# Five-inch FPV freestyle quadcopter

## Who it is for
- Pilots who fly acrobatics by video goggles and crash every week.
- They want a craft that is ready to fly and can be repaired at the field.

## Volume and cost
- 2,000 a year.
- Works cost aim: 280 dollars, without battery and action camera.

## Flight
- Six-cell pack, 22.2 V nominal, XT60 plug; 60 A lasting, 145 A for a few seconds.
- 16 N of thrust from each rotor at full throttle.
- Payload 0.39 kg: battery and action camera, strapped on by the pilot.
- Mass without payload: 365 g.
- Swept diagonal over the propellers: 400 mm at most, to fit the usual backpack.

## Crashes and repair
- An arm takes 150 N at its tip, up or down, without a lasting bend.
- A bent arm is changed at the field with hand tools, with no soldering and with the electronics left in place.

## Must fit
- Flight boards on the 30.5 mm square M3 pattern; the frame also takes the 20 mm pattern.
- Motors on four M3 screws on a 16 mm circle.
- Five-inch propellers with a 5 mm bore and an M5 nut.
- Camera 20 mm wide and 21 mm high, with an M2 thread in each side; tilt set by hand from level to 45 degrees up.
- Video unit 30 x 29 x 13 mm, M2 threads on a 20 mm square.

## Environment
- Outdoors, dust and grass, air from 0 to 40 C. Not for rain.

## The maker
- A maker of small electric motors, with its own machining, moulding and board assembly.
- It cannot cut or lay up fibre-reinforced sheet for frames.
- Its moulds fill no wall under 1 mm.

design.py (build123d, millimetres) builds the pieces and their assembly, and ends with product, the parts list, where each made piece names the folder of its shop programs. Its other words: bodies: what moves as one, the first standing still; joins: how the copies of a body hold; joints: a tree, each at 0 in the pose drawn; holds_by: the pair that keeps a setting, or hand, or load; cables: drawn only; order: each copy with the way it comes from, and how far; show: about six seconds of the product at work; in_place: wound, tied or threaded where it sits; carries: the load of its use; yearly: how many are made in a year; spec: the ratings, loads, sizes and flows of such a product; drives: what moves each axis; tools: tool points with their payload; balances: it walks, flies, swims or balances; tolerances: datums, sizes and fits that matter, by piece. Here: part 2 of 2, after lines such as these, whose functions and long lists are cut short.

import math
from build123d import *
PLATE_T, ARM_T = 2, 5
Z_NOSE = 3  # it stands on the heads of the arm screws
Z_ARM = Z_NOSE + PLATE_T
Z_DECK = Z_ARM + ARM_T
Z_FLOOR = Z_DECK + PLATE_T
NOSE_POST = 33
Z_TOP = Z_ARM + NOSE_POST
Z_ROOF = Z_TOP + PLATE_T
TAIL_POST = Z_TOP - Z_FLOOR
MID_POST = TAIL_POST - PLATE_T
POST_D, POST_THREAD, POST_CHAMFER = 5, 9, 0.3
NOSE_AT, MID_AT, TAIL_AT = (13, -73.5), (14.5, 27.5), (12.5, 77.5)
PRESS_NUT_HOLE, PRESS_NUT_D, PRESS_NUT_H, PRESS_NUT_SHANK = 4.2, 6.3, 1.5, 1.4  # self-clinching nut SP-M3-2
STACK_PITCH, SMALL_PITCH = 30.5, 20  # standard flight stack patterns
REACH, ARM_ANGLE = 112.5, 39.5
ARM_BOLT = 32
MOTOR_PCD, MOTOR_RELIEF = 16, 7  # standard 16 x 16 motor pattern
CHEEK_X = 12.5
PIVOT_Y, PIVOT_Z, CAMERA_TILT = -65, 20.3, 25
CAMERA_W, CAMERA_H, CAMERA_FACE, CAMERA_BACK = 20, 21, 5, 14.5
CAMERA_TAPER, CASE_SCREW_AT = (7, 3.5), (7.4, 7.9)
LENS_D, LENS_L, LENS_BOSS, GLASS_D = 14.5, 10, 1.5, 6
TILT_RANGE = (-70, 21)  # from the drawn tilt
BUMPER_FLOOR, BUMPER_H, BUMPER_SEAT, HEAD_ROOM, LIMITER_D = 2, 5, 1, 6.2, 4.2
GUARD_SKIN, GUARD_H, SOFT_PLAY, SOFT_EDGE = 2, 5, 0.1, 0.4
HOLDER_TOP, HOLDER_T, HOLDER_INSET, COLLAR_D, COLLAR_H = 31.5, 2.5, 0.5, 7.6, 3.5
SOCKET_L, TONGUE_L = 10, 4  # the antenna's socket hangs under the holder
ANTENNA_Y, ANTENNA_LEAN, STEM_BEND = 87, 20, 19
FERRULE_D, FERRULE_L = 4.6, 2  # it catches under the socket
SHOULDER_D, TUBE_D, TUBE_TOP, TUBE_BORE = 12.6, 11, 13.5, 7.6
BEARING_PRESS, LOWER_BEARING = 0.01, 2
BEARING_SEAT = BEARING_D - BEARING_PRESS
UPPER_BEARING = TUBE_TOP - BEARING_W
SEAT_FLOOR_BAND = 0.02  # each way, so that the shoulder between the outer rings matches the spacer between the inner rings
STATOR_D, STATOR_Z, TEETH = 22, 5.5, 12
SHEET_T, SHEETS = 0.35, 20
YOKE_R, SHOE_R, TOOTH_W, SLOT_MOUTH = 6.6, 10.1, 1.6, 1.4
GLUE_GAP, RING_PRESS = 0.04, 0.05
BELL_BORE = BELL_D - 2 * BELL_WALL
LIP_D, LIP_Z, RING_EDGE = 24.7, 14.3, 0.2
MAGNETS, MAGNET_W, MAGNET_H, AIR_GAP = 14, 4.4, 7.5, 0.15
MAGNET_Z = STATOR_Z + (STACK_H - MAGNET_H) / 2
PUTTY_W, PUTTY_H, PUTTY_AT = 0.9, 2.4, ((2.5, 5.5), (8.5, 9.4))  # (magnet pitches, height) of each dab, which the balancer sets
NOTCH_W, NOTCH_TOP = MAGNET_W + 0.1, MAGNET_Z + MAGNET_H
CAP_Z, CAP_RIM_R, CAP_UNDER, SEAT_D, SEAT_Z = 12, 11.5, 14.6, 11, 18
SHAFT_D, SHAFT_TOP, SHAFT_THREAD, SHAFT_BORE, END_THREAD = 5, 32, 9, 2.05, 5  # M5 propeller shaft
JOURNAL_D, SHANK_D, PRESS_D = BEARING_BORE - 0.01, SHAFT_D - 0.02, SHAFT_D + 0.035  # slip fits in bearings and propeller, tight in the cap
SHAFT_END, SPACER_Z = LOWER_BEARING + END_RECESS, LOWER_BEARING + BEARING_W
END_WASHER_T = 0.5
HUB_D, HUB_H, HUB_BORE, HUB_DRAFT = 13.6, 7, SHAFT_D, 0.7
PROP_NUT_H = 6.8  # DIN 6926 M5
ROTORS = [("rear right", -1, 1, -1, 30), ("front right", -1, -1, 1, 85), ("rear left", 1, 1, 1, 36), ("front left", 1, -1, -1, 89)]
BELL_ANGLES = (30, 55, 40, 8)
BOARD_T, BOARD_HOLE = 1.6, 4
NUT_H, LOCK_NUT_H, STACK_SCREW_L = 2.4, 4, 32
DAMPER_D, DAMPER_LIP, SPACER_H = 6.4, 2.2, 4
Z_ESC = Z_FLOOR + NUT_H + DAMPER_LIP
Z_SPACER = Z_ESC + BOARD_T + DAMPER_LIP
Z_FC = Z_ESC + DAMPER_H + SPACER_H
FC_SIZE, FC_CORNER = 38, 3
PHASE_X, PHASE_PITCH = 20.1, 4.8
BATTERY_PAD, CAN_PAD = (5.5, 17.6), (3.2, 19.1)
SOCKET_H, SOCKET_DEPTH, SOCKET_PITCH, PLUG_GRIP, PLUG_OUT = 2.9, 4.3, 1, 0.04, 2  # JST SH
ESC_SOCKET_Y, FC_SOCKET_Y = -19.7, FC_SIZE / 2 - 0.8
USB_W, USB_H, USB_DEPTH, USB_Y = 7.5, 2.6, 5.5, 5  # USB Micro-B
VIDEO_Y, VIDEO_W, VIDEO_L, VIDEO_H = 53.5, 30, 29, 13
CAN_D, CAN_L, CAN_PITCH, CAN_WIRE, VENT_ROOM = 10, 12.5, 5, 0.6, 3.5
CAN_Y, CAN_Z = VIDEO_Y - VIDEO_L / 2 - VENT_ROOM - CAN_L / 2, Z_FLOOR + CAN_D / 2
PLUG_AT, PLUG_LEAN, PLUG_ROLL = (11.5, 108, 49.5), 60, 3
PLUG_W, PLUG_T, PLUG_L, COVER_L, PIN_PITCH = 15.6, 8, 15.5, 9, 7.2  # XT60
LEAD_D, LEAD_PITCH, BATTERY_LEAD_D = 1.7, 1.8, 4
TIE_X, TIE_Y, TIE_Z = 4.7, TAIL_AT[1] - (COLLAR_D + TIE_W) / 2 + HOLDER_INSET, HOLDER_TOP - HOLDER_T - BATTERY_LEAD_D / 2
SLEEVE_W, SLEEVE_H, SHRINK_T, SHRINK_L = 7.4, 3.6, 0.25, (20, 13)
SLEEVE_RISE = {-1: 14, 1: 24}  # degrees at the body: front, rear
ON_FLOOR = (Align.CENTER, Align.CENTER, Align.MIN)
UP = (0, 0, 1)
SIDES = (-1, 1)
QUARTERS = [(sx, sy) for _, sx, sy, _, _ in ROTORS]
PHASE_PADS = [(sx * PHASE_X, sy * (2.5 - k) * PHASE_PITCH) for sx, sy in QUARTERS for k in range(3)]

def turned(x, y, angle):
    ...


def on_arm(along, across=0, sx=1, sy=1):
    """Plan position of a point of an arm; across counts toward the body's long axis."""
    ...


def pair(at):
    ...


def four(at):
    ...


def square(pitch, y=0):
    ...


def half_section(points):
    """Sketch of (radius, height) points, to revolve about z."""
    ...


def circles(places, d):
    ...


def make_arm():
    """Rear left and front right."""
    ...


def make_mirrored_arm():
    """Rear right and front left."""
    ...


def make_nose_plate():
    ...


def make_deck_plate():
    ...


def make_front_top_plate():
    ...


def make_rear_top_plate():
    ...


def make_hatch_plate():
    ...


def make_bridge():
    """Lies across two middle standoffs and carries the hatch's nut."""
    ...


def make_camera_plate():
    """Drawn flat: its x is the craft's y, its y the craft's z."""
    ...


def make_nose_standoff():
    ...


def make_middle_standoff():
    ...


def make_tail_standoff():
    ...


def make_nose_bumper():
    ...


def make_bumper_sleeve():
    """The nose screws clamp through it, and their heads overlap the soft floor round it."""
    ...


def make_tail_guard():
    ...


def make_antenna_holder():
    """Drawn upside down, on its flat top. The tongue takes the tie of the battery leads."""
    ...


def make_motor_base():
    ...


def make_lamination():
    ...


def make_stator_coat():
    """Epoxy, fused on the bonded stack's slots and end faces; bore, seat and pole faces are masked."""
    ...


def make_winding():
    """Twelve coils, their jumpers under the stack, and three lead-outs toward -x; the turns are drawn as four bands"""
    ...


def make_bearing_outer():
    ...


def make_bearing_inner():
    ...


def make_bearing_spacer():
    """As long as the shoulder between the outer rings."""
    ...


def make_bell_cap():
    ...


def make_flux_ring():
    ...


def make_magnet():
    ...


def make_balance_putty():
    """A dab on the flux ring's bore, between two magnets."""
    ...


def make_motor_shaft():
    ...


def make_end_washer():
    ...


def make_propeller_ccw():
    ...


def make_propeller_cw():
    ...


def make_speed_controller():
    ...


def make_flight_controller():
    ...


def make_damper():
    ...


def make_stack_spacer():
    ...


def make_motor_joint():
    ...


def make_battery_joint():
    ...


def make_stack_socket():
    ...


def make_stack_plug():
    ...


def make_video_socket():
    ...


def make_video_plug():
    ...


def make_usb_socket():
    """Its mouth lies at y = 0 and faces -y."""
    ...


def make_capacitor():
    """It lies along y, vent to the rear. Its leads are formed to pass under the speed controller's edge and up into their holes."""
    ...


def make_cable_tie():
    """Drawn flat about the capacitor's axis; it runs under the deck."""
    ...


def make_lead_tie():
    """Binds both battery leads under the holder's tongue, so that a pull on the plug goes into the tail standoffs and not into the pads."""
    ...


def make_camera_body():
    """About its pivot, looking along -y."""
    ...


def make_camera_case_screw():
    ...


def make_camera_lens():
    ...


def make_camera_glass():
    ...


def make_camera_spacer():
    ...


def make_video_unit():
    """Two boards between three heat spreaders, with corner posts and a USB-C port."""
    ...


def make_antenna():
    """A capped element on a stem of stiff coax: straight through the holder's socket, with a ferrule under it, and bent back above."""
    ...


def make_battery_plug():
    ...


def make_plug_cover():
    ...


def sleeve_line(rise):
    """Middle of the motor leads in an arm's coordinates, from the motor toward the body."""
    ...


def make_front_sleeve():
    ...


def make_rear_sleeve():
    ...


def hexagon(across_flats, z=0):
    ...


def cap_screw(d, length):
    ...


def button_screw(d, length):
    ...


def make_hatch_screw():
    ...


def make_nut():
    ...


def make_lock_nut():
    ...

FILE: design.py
def make_press_nut():
    """Self-clinching nut, pressed in after anodising; its knurled ring drives the plate into an undercut of the shank; both are left off"""
    with BuildPart() as nut:
        Cylinder(PRESS_NUT_D / 2, PRESS_NUT_H, align=ON_FLOOR)
        extrude(circles([(0, 0)], PRESS_NUT_HOLE), -PRESS_NUT_SHANK)
        Hole(1.5)
    return nut.part


def make_propeller_nut():
    with BuildPart() as nut:
        extrude(hexagon(8), 4.7)
        revolve(half_section([(0, 0), (5.9, 0), (5.9, 1), (3.9, 1.8), (3.9, PROP_NUT_H - 0.7), (3.2, PROP_NUT_H), (0, PROP_NUT_H)]), Axis.Z)
        Hole(SHAFT_D / 2)
    return nut.part


# ---- Places

def upright(places, z):
    return [Location((x, y, z)) for x, y in places]


def inverted(places, z):
    return [Location((x, y, z), (180, 0, 0)) for x, y in places]


def heading(sx, sy):
    x, y = on_arm(1, 0, sx, sy)
    return math.degrees(math.atan2(y, x))


ARM_TOPS = [Location((0, 0, Z_DECK), (0, 0, heading(sx, sy))) for sx, sy in QUARTERS]
STATORS = [top * Pos(X=REACH) for top in ARM_TOPS]
BELLS = [Location(stator.position, (0, 0, angle)) for stator, angle in zip(STATORS, BELL_ANGLES)]
HUBS = [Location(stator.position + (0, 0, SEAT_Z), (0, 0, rotor[4])) for stator, rotor in zip(STATORS, ROTORS)]
CAMERA = Location((0, PIVOT_Y, PIVOT_Z), (-CAMERA_TILT, 0, 0))
CAMERA_FRONT = CAMERA * Plane.XZ.offset(CAMERA_FACE).location
PIVOTS = [Location((0, PIVOT_Y, PIVOT_Z), (0, 90 * side, 0)) for side in SIDES]
ANTENNA = Location((0, ANTENNA_Y, HOLDER_TOP - SOCKET_L))
PLUG = Location(PLUG_AT, (-PLUG_LEAN, PLUG_ROLL, 0))
STACK_SOCKETS = [Location((0, ESC_SOCKET_Y, Z_ESC + BOARD_T)), Location((0, -FC_SOCKET_Y, Z_FC), (0, 180, 0))]
VIDEO_SOCKET = Location((0, FC_SOCKET_Y, Z_FC + BOARD_T), (0, 0, 180))
USB_SOCKET = Location((-FC_SIZE / 2, USB_Y, Z_FC + BOARD_T), (0, 0, -90))
BRIDGES = [(0, sy * MID_AT[1]) for sy in SIDES]

if __name__ == "__main__":
    arm, mirrored_arm, bridge, camera_plate = make_arm(), make_mirrored_arm(), make_bridge(), make_camera_plate()
    nose_standoff, middle_standoff, tail_standoff = make_nose_standoff(), make_middle_standoff(), make_tail_standoff()
    motor_base, lamination, stator_coat, winding = make_motor_base(), make_lamination(), make_stator_coat(), make_winding()
    bearing_outer, bearing_inner, bearing_spacer, putty = make_bearing_outer(), make_bearing_inner(), make_bearing_spacer(), make_balance_putty()
    bell_cap, flux_ring, magnet, motor_shaft = make_bell_cap(), make_flux_ring(), make_magnet(), make_motor_shaft()
    propeller_cw, propeller_ccw, propeller_nut = make_propeller_cw(), make_propeller_ccw(), make_propeller_nut()
    damper, stack_spacer, stack_nut, top_nut = make_damper(), make_stack_spacer(), make_nut(), make_lock_nut()
    stack_socket, stack_plug = make_stack_socket(), make_stack_plug()
    motor_joint, battery_joint = make_motor_joint(), make_battery_joint()
    front_sleeve, rear_sleeve = make_front_sleeve(), make_rear_sleeve()
    camera_spacer, case_screw, end_washer = make_camera_spacer(), make_camera_case_screw(), make_end_washer()
    press_nut, hatch_screw, bumper_sleeve = make_press_nut(), make_hatch_screw(), make_bumper_sleeve()
    arm_screw, root_screw, stack_screw, motor_screw = cap_screw(3, 12), cap_screw(3, 16), cap_screw(3, STACK_SCREW_L), cap_screw(3, 8)
    camera_screw, video_screw = cap_screw(2, 6), cap_screw(2, 6)
    short_screw, long_screw, end_screw = button_screw(3, 8), button_screw(3, 10), button_screw(2.5, 4)
    stack, bearings = square(STACK_PITCH), (LOWER_BEARING, UPPER_BEARING)
    assembly = Compound(children=[
        Location((0, 0, Z_NOSE)) * make_nose_plate(),  # Nose plate-1
        *[place * Pos(Z=-ARM_T) * arm for place, (sx, sy) in zip(ARM_TOPS, QUARTERS) if sx == sy],  # Arm
        *[place * Pos(Z=-ARM_T) * mirrored_arm for place, (sx, sy) in zip(ARM_TOPS, QUARTERS) if sx != sy],  # Mirrored arm
        Location((0, 0, Z_DECK)) * make_deck_plate(),  # Deck plate-1
        Location((0, 0, Z_TOP)) * make_front_top_plate(),  # Front top plate-1
        Location((0, 0, Z_TOP)) * make_hatch_plate(),  # Hatch plate-1
        Location((0, 0, Z_TOP)) * make_rear_top_plate(),  # Rear top plate-1
        *[place * bridge for place in upright(BRIDGES, Z_TOP - PLATE_T)],  # Bridge
        *[Plane.YZ.offset(side * CHEEK_X - PLATE_T / 2).location * camera_plate for side in SIDES],  # Camera plate
        *[place * nose_standoff for place in upright(pair(NOSE_AT), Z_ARM)],  # Nose standoff
        *[place * middle_standoff for place in upright(four(MID_AT), Z_FLOOR)],  # Middle standoff
        *[place * tail_standoff for place in upright(pair(TAIL_AT), Z_FLOOR)],  # Tail standoff
        Location((0, 0, Z_NOSE - BUMPER_FLOOR)) * make_nose_bumper(),  # Nose bumper-1
        *[place * bumper_sleeve for place in upright(pair(NOSE_AT), Z_NOSE - BUMPER_SEAT)],  # Bumper sleeve
        Location((0, 0, Z_FLOOR + GUARD_SKIN - GUARD_H)) * make_tail_guard(),  # Tail guard-1
        Location((0, 0, HOLDER_TOP), (0, 180, 0)) * make_antenna_holder(),  # Antenna holder-1
        *[place * press_nut for place in upright(four(on_arm(ARM_BOLT)), Z_FLOOR) + inverted(BRIDGES, Z_TOP - PLATE_T)],  # Press nut
        *[place * arm_screw for place in inverted(four(on_arm(ARM_BOLT)), Z_NOSE)],  # Arm screw
        *[place * root_screw for place in inverted(four(MID_AT), Z_NOSE)],  # Root screw
        *[place * short_screw for place in inverted(pair(TAIL_AT), Z_DECK) + upright(pair(NOSE_AT) + pair(TAIL_AT), Z_ROOF)],  # Short screw
        *[place * long_screw for place in inverted(pair(NOSE_AT), Z_NOSE - BUMPER_SEAT) + upright(four(MID_AT), Z_ROOF)],  # Long screw
        *[place * hatch_screw for place in upright(BRIDGES, Z_ROOF)],  # Hatch screw
        *[place * motor_base for place in STATORS],  # Motor base
        *[place * Pos(Z=STATOR_Z + k * SHEET_T) * lamination for place in STATORS for k in range(SHEETS)],  # Lamination
        *[place * Pos(Z=STATOR_Z) * stator_coat for place in STATORS],  # Stator coat
        *[place * winding for place in STATORS],  # Winding
        *[place * Pos(Z=z) * bearing_outer for place in STATORS for z in bearings],  # Bearing outer
        *[place * Pos(Z=z) * bearing_inner for place in STATORS for z in bearings],  # Bearing inner
        *[place * Pos(Z=SPACER_Z) * bearing_spacer for place in STATORS],  # Bearing spacer
        *[place * Pos(*turned(MOTOR_PCD / 2, 0, 45 + 90 * k), -ARM_T) * Rot(X=180) * motor_screw for place in STATORS for k in range(4)],  # Motor screw
        *[place * bell_cap for place in BELLS],  # Bell cap
        *[place * flux_ring for place in BELLS],  # Flux ring
        *[place * Location((0, 0, MAGNET_Z), (0, 0, k * 360 / MAGNETS)) * magnet for place in BELLS for k in range(MAGNETS)],  # Magnet
        *[place * Location((0, 0, z), (0, 0, k * 360 / MAGNETS)) * putty for place in BELLS for k, z in PUTTY_AT],  # Balance putty
        *[place * motor_shaft for place in BELLS],  # Motor shaft
        *[place * Pos(Z=LOWER_BEARING - END_WASHER_T) * end_washer for place in BELLS],  # End washer
        *[place * Pos(Z=LOWER_BEARING - END_WASHER_T) * Rot(X=180) * end_screw for place in BELLS],  # End screw
        *[place * propeller_cw for place, rotor in zip(HUBS, ROTORS) if rotor[3] < 0],  # Propeller CW
        *[place * propeller_ccw for place, rotor in zip(HUBS, ROTORS) if rotor[3] > 0],  # Propeller CCW
        *[place * Pos(Z=HUB_H) * propeller_nut for place in HUBS],  # Propeller nut
        *[place * front_sleeve for place, (_, sy) in zip(ARM_TOPS, QUARTERS) if sy < 0],  # Front sleeve
        *[place * rear_sleeve for place, (_, sy) in zip(ARM_TOPS, QUARTERS) if sy > 0],  # Rear sleeve
        *[place * stack_screw for place in inverted(stack, Z_NOSE)],  # Stack screw
        *[place * stack_nut for place in upright(stack, Z_FLOOR)],  # Stack nut
        Location((0, 0, Z_ESC)) * make_speed_controller(),  # Speed controller-1
        Location((0, 0, Z_FC)) * make_flight_controller(),  # Flight controller-1
        *[place * damper for z in (Z_ESC, Z_FC) for place in upright(stack, z - DAMPER_LIP)],  # Damper
        *[place * stack_spacer for place in upright(stack, Z_SPACER)],  # Stack spacer
        *[place * top_nut for place in upright(stack, Z_FC + BOARD_T + DAMPER_LIP)],  # Top nut
        *[place * motor_joint for place in upright(PHASE_PADS, Z_ESC + BOARD_T)],  # Motor joint
        *[place * battery_joint for place in upright(pair(BATTERY_PAD), Z_ESC + BOARD_T)],  # Battery joint
        *[place * stack_socket for place in STACK_SOCKETS],  # Stack socket
        *[place * stack_plug for place in STACK_SOCKETS],  # Stack plug
        VIDEO_SOCKET * make_video_socket(),  # Video socket-1
        VIDEO_SOCKET * make_video_plug(),  # Video plug-1
        USB_SOCKET * make_usb_socket(),  # USB socket-1
        Location((0, CAN_Y, CAN_Z)) * make_capacitor(),  # Capacitor-1
        Location((0, CAN_Y, CAN_Z), (90, 0, 0)) * make_cable_tie(),  # Cable tie-1
        Location((TIE_X, TIE_Y, TIE_Z), (90, 0, 0)) * make_lead_tie(),  # Lead tie-1
        Location((0, VIDEO_Y, Z_FLOOR)) * make_video_unit(),  # Video unit-1
        *[place * video_screw for place in inverted(square(SMALL_PITCH, VIDEO_Y), Z_DECK)],  # Video screw
        ANTENNA * make_antenna(),  # Antenna-1
        CAMERA * make_camera_body(),  # Camera body-1
        CAMERA_FRONT * make_camera_lens(),  # Camera lens-1
        CAMERA_FRONT * Pos(Z=LENS_L - 1) * make_camera_glass(),  # Camera glass-1
        *[CAMERA_FRONT * Pos(side * CASE_SCREW_AT[0], side * CASE_SCREW_AT[1], -1) * case_screw for side in SIDES],  # Case screw
        *[place * Pos(Z=CAMERA_W / 2) * camera_spacer for place in PIVOTS],  # Camera spacer
        *[place * Pos(Z=CHEEK_X + PLATE_T / 2) * camera_screw for place in PIVOTS],  # Camera screw
        PLUG * make_plug_cover(),  # Plug cover-1
        PLUG * Pos(Z=COVER_L) * make_battery_plug(),  # Battery plug-1
    ])


# ---- Wiring

def point(at, way, body="frame"):
    return [body, [round(v, 2) for v in at], [round(v, 3) for v in Vector(*way).normalized()]]


def seen_from(place, at, way, body="frame"):
    start = (place * Pos(*at)).position
    return point(start, (place * Pos(Vector(*at) + Vector(*way))).position - start, body)


def cable(d, colour, *through):
    return {"d": d, "finish": f"{colour} plastic", "through": list(through)}


def motor_lead(sx, sy, k):
    """From the winding through the sleeve, round the inside of the stack screw, to its pad; k = 0 is the inner lead."""
    line, across = sleeve_line(SLEEVE_RISE[sy]), (k - 1) * LEAD_PITCH
    along = lambda at, way: point((*on_arm(at[0], across, sx, sy), Z_DECK + at[2]), (*on_arm(way[0], 0, sx, sy), way[2]))
    inside = lambda at, way: point((sx * at[0], sy * at[1], at[2]), (sx * way[0], sy * way[1], way[2]))
    post, (pad_x, pad_y) = STACK_PITCH / 2, (PHASE_X - 1, (2.5 - k) * PHASE_PITCH)
    if k:  # the outer leads lie over the inner one, clear of the battery joints
        round_post = [inside((post, 20.7 + 1.65 * k, 20.8 + 1.1 * k), (-1, 0, 0.15)), inside(((9.6, 15.6, 23), (8.2, 15.6, 24.1))[k - 1], (0, -1, 0))]
    else:
        round_post = [inside((post + x, 15.6 + y, 20.8), (-y, x, 0)) for x, y in (turned(3 * LEAD_D, 0, angle) for angle in range(90, 271, 45))]
    return cable(LEAD_D, "black",
                 along((REACH - YOKE_R - 1, 0, SLEEVE_H / 2), (-1, 0, 0)),
                 *[along(tuple(line @ t), tuple(line % t)) for t in (0, 0.45, 0.72, 1)],
                 *round_post,
                 inside((pad_x, pad_y - 0.8 * (k == 0), Z_ESC + BOARD_T + 1.2), (1, 0.3 * (k == 0), -0.3)))


def battery_lead(side, colour):
    """It rises clear of the capacitor and the video unit, is tied under the antenna holder, and passes beside the antenna's socket."""
    x, tied, over = side * BATTERY_PAD[0], TIE_X + side * BATTERY_LEAD_D / 2, Z_FLOOR + VIDEO_H + BATTERY_LEAD_D / 2 + 1
    return cable(BATTERY_LEAD_D, colour,
                 point((x, BATTERY_PAD[1], Z_ESC + BOARD_T + 2), (0, 1, 0.6)),
                 point((x, CAN_Y - CAN_L / 2, 24.3), (0, 1, 0.65)),
                 point((x, VIDEO_Y - VIDEO_L / 2, over), (0, 1, 0)),
                 point((tied, VIDEO_Y + VIDEO_L / 2 - 2, over), (0.05, 1, -0.08)),
                 point((tied, TIE_Y - 2, TIE_Z), (0, 1, 0)),
                 point((tied, TAIL_AT[1] - 1, TIE_Z), (0, 1, 0)),
                 point((8.4 + 2.4 * side, ANTENNA_Y - 0.5 * side, TIE_Z), (0.2, 1, 0.15)),
                 point((9.5 + 2.6 * side, 98.5, 37), (0.15, 0.5, 1)),
                 seen_from(PLUG, (side * PIN_PITCH / 2, 0, 0), UP),
                 seen_from(PLUG, (side * PIN_PITCH / 2, 0, COVER_L), UP))


def stack_wire(k, colour):
    x, low, high = (k - 3.5) * SOCKET_PITCH, Z_ESC + BOARD_T + SOCKET_H / 2, Z_FC - SOCKET_H / 2
    return cable(0.8, colour, point((x, ESC_SOCKET_Y - PLUG_OUT, low), (0, -1, 0)), point((x, ESC_SOCKET_Y - PLUG_OUT - 3.3, (low + high) / 2), UP),
                 point((x, -FC_SOCKET_Y - PLUG_OUT, high), (0, 1, 0)))


def video_wire(k, colour):
    x, z = (k - 2.5) * SOCKET_PITCH, Z_FC + BOARD_T + SOCKET_H / 2
    return cable(0.8, colour, point((x, FC_SOCKET_Y + PLUG_OUT, z), (0, 1, 0)), point((x, VIDEO_Y - VIDEO_L / 2, Z_FLOOR + VIDEO_H - 1.2), (0, 1, -0.2)))


# 120 long; its slack for the tilt lies in a bight between the camera plates
CAMERA_COAX = cable(1.8, "black", seen_from(CAMERA, (0, CAMERA_BACK, 3), (0, 1, 0), "camera"),
                    point((4, -41, 15), (0.8, 1, 0.4)), point((7.5, -35.5, 26.5), (-0.3, 0, 1)), point((-0.5, -33.5, 33), (-1, 0.45, 0.1)),
                    point((-6.5, -24, 32.5), (0, 1, 0.2)), point((-8, 22, 33.5), (0, 1, 0)), point((-10, VIDEO_Y - 8, Z_FLOOR + VIDEO_H), (0, 1, -1)))
ANTENNA_COAX = cable(1.4, "black", seen_from(ANTENNA, (0, 0, -FERRULE_L), (0, 0, -1)), point((0, 81.5, 15.5), (0, -1, 0)),
                     point((0, VIDEO_Y + VIDEO_L / 2, 21), (0, -1, 0)))


# ---- Product

def copies(name, first, last=None):
    return [f"{name}-{n}" for n in range(first, (last or first) + 1)]


def of_motor(name, n, count=1):
    return copies(name, (n - 1) * count + 1, n * count)


def propeller_of(n):
    hand = ROTORS[n - 1][3]
    return f"Propeller {'CCW' if hand > 0 else 'CW'}-{sum(rotor[3] == hand for rotor in ROTORS[:n])}"


def rotor_body(n):
    names = ("Bell cap", "Flux ring", "Motor shaft", "Bearing spacer", "End washer", "End screw", "Propeller nut")
    return [f"{name}-{n}" for name in names] + of_motor("Magnet", n, MAGNETS) + of_motor("Balance putty", n, 2) + of_motor("Bearing inner", n, 2) + [propeller_of(n)]


def motor_joins(n):
    """The shaft slides into the bearings by hand, and the bell lifts off when the end screw is out."""
    base, coat, ring_, cap = f"Motor base-{n}", f"Stator coat-{n}", f"Flux ring-{n}", f"Bell cap-{n}"
    sheets = of_motor("Lamination", n, SHEETS)
    return ([[sheet, other, "glue"] for sheet, above in zip(sheets, sheets[1:] + [coat]) for other in (above, base)]
            + [[f"Winding-{n}", coat, "tie"]]  # wound round every coated tooth and varnished
            + [[outer, base, "press"] for outer in of_motor("Bearing outer", n, 2)]  # a light press with retaining compound
            + [[piece, ring_, "glue"] for piece in of_motor("Magnet", n, MAGNETS) + of_motor("Balance putty", n, 2)]
            + [[cap, ring_, "press"], [f"Motor shaft-{n}", cap, "press"], [f"End screw-{n}", f"Motor shaft-{n}", "glue"]])  # a thread with locker in it


def put(names, way=UP, travel=45):
    return {"put": names, "from": list(way), "travel": travel}

def motor_steps(n):
    outer, inner, sheets = of_motor("Bearing outer", n, 2), of_motor("Bearing inner", n, 2), of_motor("Lamination", n, SHEETS)
    # The finished bell is spun on its journal and balanced with putty in two planes, to ISO 21940 G6.3: 0.04 g mm
    return [{"group": f"bell {n}", "steps": [{"put": [f"Bell cap-{n}"]}, put([f"Motor shaft-{n}"], DOWN, 22), put([f"Flux ring-{n}"], UP, 30),
                                             put(of_motor("Magnet", n, MAGNETS), DOWN, 12), {"put": of_motor("Balance putty", n, 2), "in_place": "poured"}]},
            # The sheets carry bonding varnish: they are stacked on an arbor with the flat, baked as one, coated, and wound off the base
            {"group": f"stator {n}", "steps": [{"put": sheets[:1]}, *[put([sheet], UP, 10) for sheet in sheets[1:]],
                                               {"put": [f"Stator coat-{n}"], "in_place": "poured"}, {"put": [f"Winding-{n}"], "in_place": "wound"}]},
            {"group": f"motor {n}", "steps": [{"put": [f"Motor base-{n}"]}, put([f"@stator {n}"], UP, 14),
                                              put([outer[0], inner[0]], DOWN, 8), put([f"Bearing spacer-{n}"], UP, 9), put([outer[1], inner[1]], UP, 6),
                                              put([f"@bell {n}"], UP, 15), put([f"End washer-{n}"], DOWN, 5), put([f"End screw-{n}"], DOWN, 8)]},
            put([f"@motor {n}"], UP, 10), put(of_motor("Motor screw", n, 4), DOWN, 12)]


def frame(folder):
    return {"folder": folder, "material": "aluminium 7075-T6", "finish": "#38383a anodised"}


def soft(folder):
    return {"folder": folder, "material": "TPU", "finish": "#ff6230 plastic"}


def post(folder):
    ends = [(0, POST_THREAD), ((length := {"nose": NOSE_POST, "middle": MID_POST, "tail": TAIL_POST}[folder]), length - POST_THREAD)]
    return {"folder": f"{folder}_standoff", "material": "aluminium 6061-T6", "finish": "black anodised",
            "threads": [thread(False, 3, 0.5, (0, 0, a), (0, 0, b)) for a, b in ends]}


def bought(name, material, finish, grams, **more):
    return {"bought": name, "material": material, "finish": finish, "grams": grams, **more}


def thread(male, d, pitch, start, end):
    return {"male": male, "d": d, "pitch": pitch, "from": list(start), "to": list(end)}


DOWN = (0, 0, -1)
MOTORS = range(1, len(ROTORS) + 1)
CAMERA_NAME, PLUG_NAME = "digital FPV camera 20 x 21, coaxial link", "XT60H battery plug, male, 60 A, with cover"
spin = lambda turns: {name: hand * 360 * turns for name, _, _, hand, _ in ROTORS}

product = {
    "name": "Five-inch FPV freestyle quadcopter",
    "yearly": 2000,
    "balances": True,  # it flies
    "pieces": {
        "Nose plate": frame("nose_plate"),
        "Arm": frame("arm"),
        "Mirrored arm": frame("mirrored_arm"),
        "Deck plate": frame("deck_plate"),
        "Front top plate": frame("front_top_plate"),
        "Hatch plate": frame("hatch_plate"),
        "Rear top plate": frame("rear_top_plate"),
        "Bridge": frame("bridge"),
        "Camera plate": frame("camera_plate"),
        "Nose standoff": post("nose"),
        "Middle standoff": post("middle"),
        "Tail standoff": post("tail"),
        "Nose bumper": soft("nose_bumper"),
        "Tail guard": soft("tail_guard"),
        "Antenna holder": soft("antenna_holder"),
        "Motor base": {"folder": "motor_base", "material": "aluminium 7075-T6", "finish": "#48484b anodised"},
        "Lamination": {"folder": "lamination", "material": "electrical steel M270-35A", "finish": "#6d7073 steel"},
        "Bell cap": {"folder": "bell_cap", "material": "aluminium 7075-T6", "finish": "#1597b0 anodised"},
        "Flux ring": {"folder": "flux_ring", "material": "mild steel S235", "finish": "#535458 paint"},
        "Motor shaft": {"folder": "motor_shaft", "material": "stainless steel 420", "finish": "stainless steel"},
        "Propeller CW": {"folder": "propeller_cw", "material": "PC", "finish": "#00aecf clear plastic"},
        "Propeller CCW": {"folder": "propeller_ccw", "material": "PC", "finish": "#00aecf clear plastic"},
        "Speed controller": {"folder": "speed_controller", "material": "FR4", "finish": "black plastic"},
        "Flight controller": {"folder": "flight_controller", "material": "FR4", "finish": "black plastic"},
        "Winding": bought("enamelled copper wire, 200 C, wound on 12 teeth for 1750 KV, three phases, 40 A peak", "copper", "#b98a32 copper", 6),
        "Stator coat": bought("epoxy resin, insulating powder class H, fused 0.2 thick on the stack", "epoxy", "#2f5a38 plastic", 0.3),
        "Balance putty": bought("epoxy resin, two-part balancing putty, a dab", "epoxy", "#2456b8 plastic", 0.004),
        "Magnet": bought("arc magnet N52SH 7.5 x 4.4 x 1.5, nickel plated", "neodymium", "nickel", 0.37),
        "Bearing outer": {"bought": "BEARING 684"},
        "Bearing inner": {"bought": "BEARING 684"},
        "Bearing spacer": bought("precision spacer sleeve 4.1 x 5.5 x 3.5, ends ground", "steel", "steel", 0.29),
        "End washer": bought("shim washer 2.7 x 5.5 x 0.5", "brass", "brass", 0.08),
        "End screw": {"bought": "ISO7380 M2.5x4"},
        "Propeller nut": bought("flanged nylon-insert lock nut M5, DIN 6926", "steel", "#55565a steel", 1.7, threads=[thread(False, 5, 0.8, (0, 0, 0), (0, 0, PROP_NUT_H))]),
        # Every screw and plain nut goes in with medium thread locker; the propeller and top nuts have nylon inserts
        "Motor screw": {"bought": "ISO4762 M3x8", "finish": "blackened steel"},
        "Arm screw": {"bought": "ISO4762 M3x12", "finish": "blackened steel"},
        "Root screw": {"bought": "ISO4762 M3x16", "finish": "blackened steel"},
        "Stack screw": bought("socket cap screw M3x32, threaded to the head, class 12.9", "steel", "blackened steel", 1.8,
                              threads=[thread(True, 3, 0.5, (0, 0, 0), (0, 0, -STACK_SCREW_L))]),
        "Short screw": {"bought": "ISO7380 M3x8", "finish": "nickel"},
        "Long screw": {"bought": "ISO7380 M3x10", "finish": "nickel"},
        "Hatch screw": bought("countersunk socket screw DIN 7991 M3x6", "steel", "#6a6b6e steel", 0.4, threads=[thread(True, 3, 0.5, (0, 0, -1.6), (0, 0, -6))]),
        "Press nut": bought("self-clinching press nut M3, knurled clinching ring, hardened stainless, for sheet to 90 HRB, SP-M3-2", "stainless steel", "blackened steel", 0.35,
                            threads=[thread(False, 3, 0.5, (0, 0, PRESS_NUT_H), (0, 0, -PRESS_NUT_SHANK))]),
        "Bumper sleeve": bought("compression limiter 4.2 x 3.2 x 1", "steel", "zinc steel", 0.045),
        "Stack nut": {"bought": "ISO4032 M3"},
        "Top nut": {"bought": "ISO10511 M3", "finish": "blackened steel"},
        "Damper": bought("silicone damping grommet M3 for a 4 mm hole", "silicone", "#e6d222 rubber", 0.13),
        "Stack spacer": bought("round spacer M3 x 4, bore 3.2, outside 6, nylon", "PA6", "white plastic", 0.09),
        "Motor joint": bought("solder Sn96.5Ag3Cu0.5, joint of a 20 AWG lead", "tin", "tin", 0.15),
        "Battery joint": bought("solder Sn96.5Ag3Cu0.5, joint of a 12 AWG lead", "tin", "tin", 0.5),
        "Stack socket": bought("JST SH socket SM08B-SRSS-TB, 8 ways, 1 A", "PA6", "ivory plastic", 0.15),
        "Stack plug": bought("JST SH plug SHR-08V-S, 8 ways, keyed", "PBT", "white plastic", 0.1),
        "Video socket": bought("JST SH socket SM06B-SRSS-TB, 6 ways, 1 A", "PA6", "ivory plastic", 0.12),
        "Video plug": bought("JST SH plug SHR-06V-S, 6 ways, keyed", "PBT", "white plastic", 0.08),
        "USB socket": bought("USB Micro-B socket, Molex 47346", "stainless steel", "nickel", 0.25),
        "Capacitor": bought("low-ESR electrolytic capacitor 470 uF 35 V, 10 x 12.5, formed leads", "aluminium", "#20242c plastic", 1.6),
        "Cable tie": bought("cable tie 2.5 x 100, nylon", "PA6", "black plastic", 0.15, flexible=True),
        "Lead tie": bought("cable tie 2.5 x 100, nylon, 80 N, round the battery leads", "PA6", "black plastic", 0.17, flexible=True),
        "Front sleeve": bought("braided wire sleeve 6 mm with shrink tube ends, front arm", "fabric", "#2e2e30 fabric", 0.5),
        "Rear sleeve": bought("braided wire sleeve 6 mm with shrink tube ends, rear arm", "fabric", "#2e2e30 fabric", 0.5),
        "Video unit": bought("digital HD video and control link unit 7.4 to 26.4 V, 6 W, 20 x 20 M2", "aluminium", "aluminium", 19,
                             threads=[thread(False, 2, 0.4, (x, y, 0), (x, y, 5)) for x, y in square(SMALL_PITCH)]),
        "Video screw": {"bought": "ISO4762 M2x6", "finish": "blackened steel"},
        "Antenna": bought("5.8 GHz LHCP antenna, capped, on coax", "ABS", "#58585b plastic", 3),
        "Camera body": bought(CAMERA_NAME, "aluminium", "#a9abad paint", 5.7,
                              threads=[thread(False, 2, 0.4, (side * CAMERA_W / 2, 0, 0), (side * (CAMERA_W / 2 - 3.5), 0, 0)) for side in SIDES]),
        "Camera lens": bought(CAMERA_NAME, "aluminium", "black plastic", 2.2),
        "Camera glass": bought(CAMERA_NAME, "glass", "#1c2430 plastic", 0.05),
        "Case screw": bought(CAMERA_NAME, "steel", "blackened steel", 0.03),
        "Camera spacer": bought("nylon spacer washer M2, 5 x 1.5", "PA6", "black plastic", 0.03),
        "Camera screw": {"bought": "ISO4762 M2x6", "finish": "nickel"},
        "Battery plug": bought(PLUG_NAME, "PA6", "#f6d935 plastic", 3.3),
        "Plug cover": bought(PLUG_NAME, "PA6", "#77797c plastic", 0.7),
    },
    "tolerances": {
        "Motor base": {"features": [{"at": [(TUBE_BORE + BEARING_SEAT) / 4, 0, z], "place": SEAT_FLOOR_BAND} for z in (SPACER_Z, UPPER_BEARING)]},
        # The bell's two press fits
        "Bell cap": {"features": [{"at": [(BELL_BORE + RING_PRESS) / 2, 0, (NOTCH_TOP + LIP_Z) / 2], "size": "h7"}]},
        "Flux ring": {"features": [{"at": [BELL_BORE / 2, 0, (NOTCH_TOP + LIP_Z) / 2], "size": "H7"}]},
        "Motor shaft": {"features": [{"at": [PRESS_D / 2, 0, (CAP_UNDER + SEAT_Z) / 2], "size": "h5"}]},
    },
    "bodies": {
        "frame": ["Nose plate-1"],
        **{f"{ROTORS[n - 1][0]} rotor": rotor_body(n) for n in MOTORS},
        "camera": ["Camera body-1", "Camera lens-1", "Camera glass-1", *copies("Case screw", 1, 2), *copies("Camera spacer", 1, 2), *copies("Camera screw", 1, 2)],
    },
    "joins": [
        *[join for n in MOTORS for join in motor_joins(n)],
        *[[nut, "Deck plate-1", "press"] for nut in copies("Press nut", 1, 4)],
        *[[f"Press nut-{4 + n}", f"Bridge-{n}", "press"] for n in (1, 2)],
        *[[piece, f"Tail standoff-{n}", "press"] for piece in ("Tail guard-1", "Antenna holder-1") for n in (1, 2)],
        ["Antenna-1", "Antenna holder-1", "press"],
        *[[joint, "Speed controller-1", "solder"] for joint in copies("Motor joint", 1, 12) + copies("Battery joint", 1, 2) + ["Stack socket-1", "Capacitor-1"]],
        *[[socket, "Flight controller-1", "solder"] for socket in ("Stack socket-2", "Video socket-1", "USB socket-1")],
        # The plugs are held by their contacts and by ribs on the housing, and pull out by hand
        *[[f"{kind} plug-{n}", f"{kind} socket-{n}", "press"] for kind, n in (("Stack", 1), ("Stack", 2), ("Video", 1))],
        ["Cable tie-1", "Capacitor-1", "tie"], ["Cable tie-1", "Deck plate-1", "tie"], ["Lead tie-1", "Antenna holder-1", "tie"],
    ],
    "joints": [
        *[{"name": name, "type": "hinge", "on": "frame", "moves": f"{name} rotor", "at": [*on_arm(REACH, 0, sx, sy), Z_DECK + STATOR_Z], "axis": list(UP)}
          for name, sx, sy, _, _ in ROTORS],
        # Flown from level to 45 degrees up, set with the two screws eased; the nose plate ends the swing both ways
        {"name": "camera tilt", "type": "hinge", "on": "frame", "moves": "camera", "at": [0, PIVOT_Y, PIVOT_Z], "axis": [-1, 0, 0], "range": list(TILT_RANGE),
         "holds_by": ["Camera screw-1", "Camera plate-1"]},
    ],
    # 5.5 mN m an ampere: 22 A for good, 36 A at full throttle, 31,000 rpm under the propeller
    "drives": [{"joint": ROTORS[n - 1][0], "by": [f"Winding-{n}", f"Flux ring-{n}"], "rated": 0.12, "peak": 0.2, "speed": 186000, "brake": False} for n in MOTORS],
    "tools": [{"on": "Hatch plate-1", "at": [0, 0, Z_ROOF], "payload_kg": 0.39}],  # battery and action camera
    # Their share of 64 N at full thrust. The pilot straps them on, round the hatch; they spread over all three top plates
    "carries": [{"on": ["Hatch plate-1"], "newtons": 33}],
    # Rails
    #   battery, 22.2 V from a 6S pack (25.2 V full), 60 A for good, 145 A for a few seconds: XT60 plug, red and black 12 AWG silicone leads,
    #     speed controller with two 26 V surge diodes, capacitor
    #   battery, 1 A: pins 1 and 2 of the stack harness, the flight controller's two 65 V converters
    #   10 V, 1 A, from the flight controller's converter: video harness, video unit; that feeds the camera through its coax
    #   5 V, 1 A and 3.3 V, 0.3 A on the flight controller: processor, inertial sensor, log memory
    # Each motor: its own three-phase bridge of 1.4 milliohm transistors and three back-EMF comparators on the speed controller,
    #   three 20 AWG leads, a throttle wire in the stack harness.
    # No brakes, encoders or fans. Stop: radio disarm or loss of link, as S.Bus through the video harness, shuts all four bridges; the plug isolates.
    # There is no fuse: the shunts and the voltage divider let the controllers limit the current and warn of a flat pack.
    # The speed controller cuts back by its own temperature and by time at high current; the heat test sets both limits.
    "cables": [
        *[motor_lead(sx, sy, k) for sx, sy in QUARTERS for k in range(3)],
        battery_lead(-1, "red"), battery_lead(1, "black"),
        *[stack_wire(k, colour) for k, colour in enumerate(("red", "black", "white", "white", "white", "white", "yellow", "blue"))],
        *[video_wire(k, colour) for k, colour in enumerate(("red", "black", "white", "grey", "brown", "yellow"))],
        CAMERA_COAX, ANTENNA_COAX,
    ],
    "order": [
        {"put": ["Nose plate-1"]},
        *[put([arm_], UP, 10) for arm_ in ("Mirrored arm-1", "Arm-1", "Arm-2", "Mirrored arm-2")],
        {"group": "deck", "steps": [{"put": ["Deck plate-1"]}, put(copies("Press nut", 1, 4), UP, 5)]},
        put(["@deck"], UP, 10),
        put(copies("Arm screw", 1, 4), DOWN, 15),
        put(copies("Stack screw", 1, 4), DOWN, 35), put(copies("Stack nut", 1, 4), UP, 25),
        put(copies("Middle standoff", 1, 4), UP, 10), put(copies("Root screw", 1, 4), DOWN, 20),
        put(["Nose bumper-1"], DOWN, 8), put(copies("Bumper sleeve", 1, 2), DOWN, 5),
        put(copies("Nose standoff", 1, 2), UP, 10), put(copies("Long screw", 1, 2), DOWN, 14),
        put(["Tail guard-1"], UP, 8), put(copies("Tail standoff", 1, 2), UP, 10), put(copies("Short screw", 1, 2), DOWN, 12),
        *[step for n in MOTORS for step in motor_steps(n)],
        {"put": copies("Front sleeve", 1, 2) + copies("Rear sleeve", 1, 2), "in_place": "threaded"},
        put(["Video unit-1"], UP, 30), put(copies("Video screw", 1, 4), DOWN, 10),
        # The capacitor is soldered into its own holes on the bench, and goes in with the board
        {"group": "speed controller", "steps": [{"put": ["Speed controller-1"]}, put(["Stack socket-1"], UP, 5), put(["Capacitor-1"], DOWN, 8),
                                                put(copies("Damper", 1, 4), UP, 8)]},
        put(["@speed controller"], UP, 25), {"put": ["Cable tie-1"], "in_place": "tied"},
        # The joints are soldered in place from above, on the motor leads and the battery leads
        put(copies("Motor joint", 1, 12) + copies("Battery joint", 1, 2), UP, 20),
        put(copies("Stack spacer", 1, 4), UP, 18),
        {"group": "flight controller", "steps": [{"put": ["Flight controller-1"]}, put(["Stack socket-2"], DOWN, 5), put(["Video socket-1", "USB socket-1"], UP, 5),
                                                 put(copies("Damper", 5, 8), UP, 8)]},
        put(["@flight controller"], UP, 15), put(copies("Top nut", 1, 4), UP, 8),
        put(copies("Stack plug", 1, 2), (0, -1, 0), 5), put(["Video plug-1"], (0, 1, 0), 5),
        {"group": "camera", "steps": [{"put": ["Camera body-1", "Camera lens-1", "Camera glass-1", *copies("Case screw", 1, 2)]},
                                      *[put([f"{name}-{n}"], (side, 0, 0), 10) for n, side in enumerate(SIDES, 1) for name in ("Camera spacer", "Camera plate", "Camera screw")]]},
        put(["@camera"], UP, 40),
        put(["Antenna holder-1"], UP, 12), put(["Antenna-1"], UP, 15), {"put": ["Lead tie-1"], "in_place": "tied"},
        put(["Battery plug-1", "Plug cover-1"], UP, 10),  # it comes ready soldered to its leads
        *[step for n in (1, 2) for step in ({"group": f"bridge {n}", "steps": [{"put": [f"Bridge-{n}"]}, put([f"Press nut-{4 + n}"], DOWN, 5)]}, put([f"@bridge {n}"], UP, 8))],
        put(["Front top plate-1", "Rear top plate-1"], UP, 5), put(copies("Short screw", 3, 6) + copies("Long screw", 3, 6), UP, 14),
        put(["Hatch plate-1"], UP, 5), put(copies("Hatch screw", 1, 2), UP, 8),
        put([propeller_of(n) for n in MOTORS], UP, 18), put(copies("Propeller nut", 1, 4), UP, 10),
    ],
    "show": [
        {"move": {"camera tilt": -CAMERA_TILT}, "seconds": 0.7},
        {"move": {"camera tilt": 20}, "seconds": 0.8},
        {"move": spin(1), "seconds": 1.5},
        {"move": spin(9), "seconds": 3, "steady": True},
    ],
    "spec": {
        "grams": 365,
        "volts": 22.2,
        "mates": [["Deck plate-1", "holes 30.5"], ["Deck plate-1", "holes 20"]],
        "loads": [{"on": f"Motor base-{n}", "newtons": 16, "way": list(UP)} for n in MOTORS],  # in flight only the craft's own inertia holds against them
    },
}
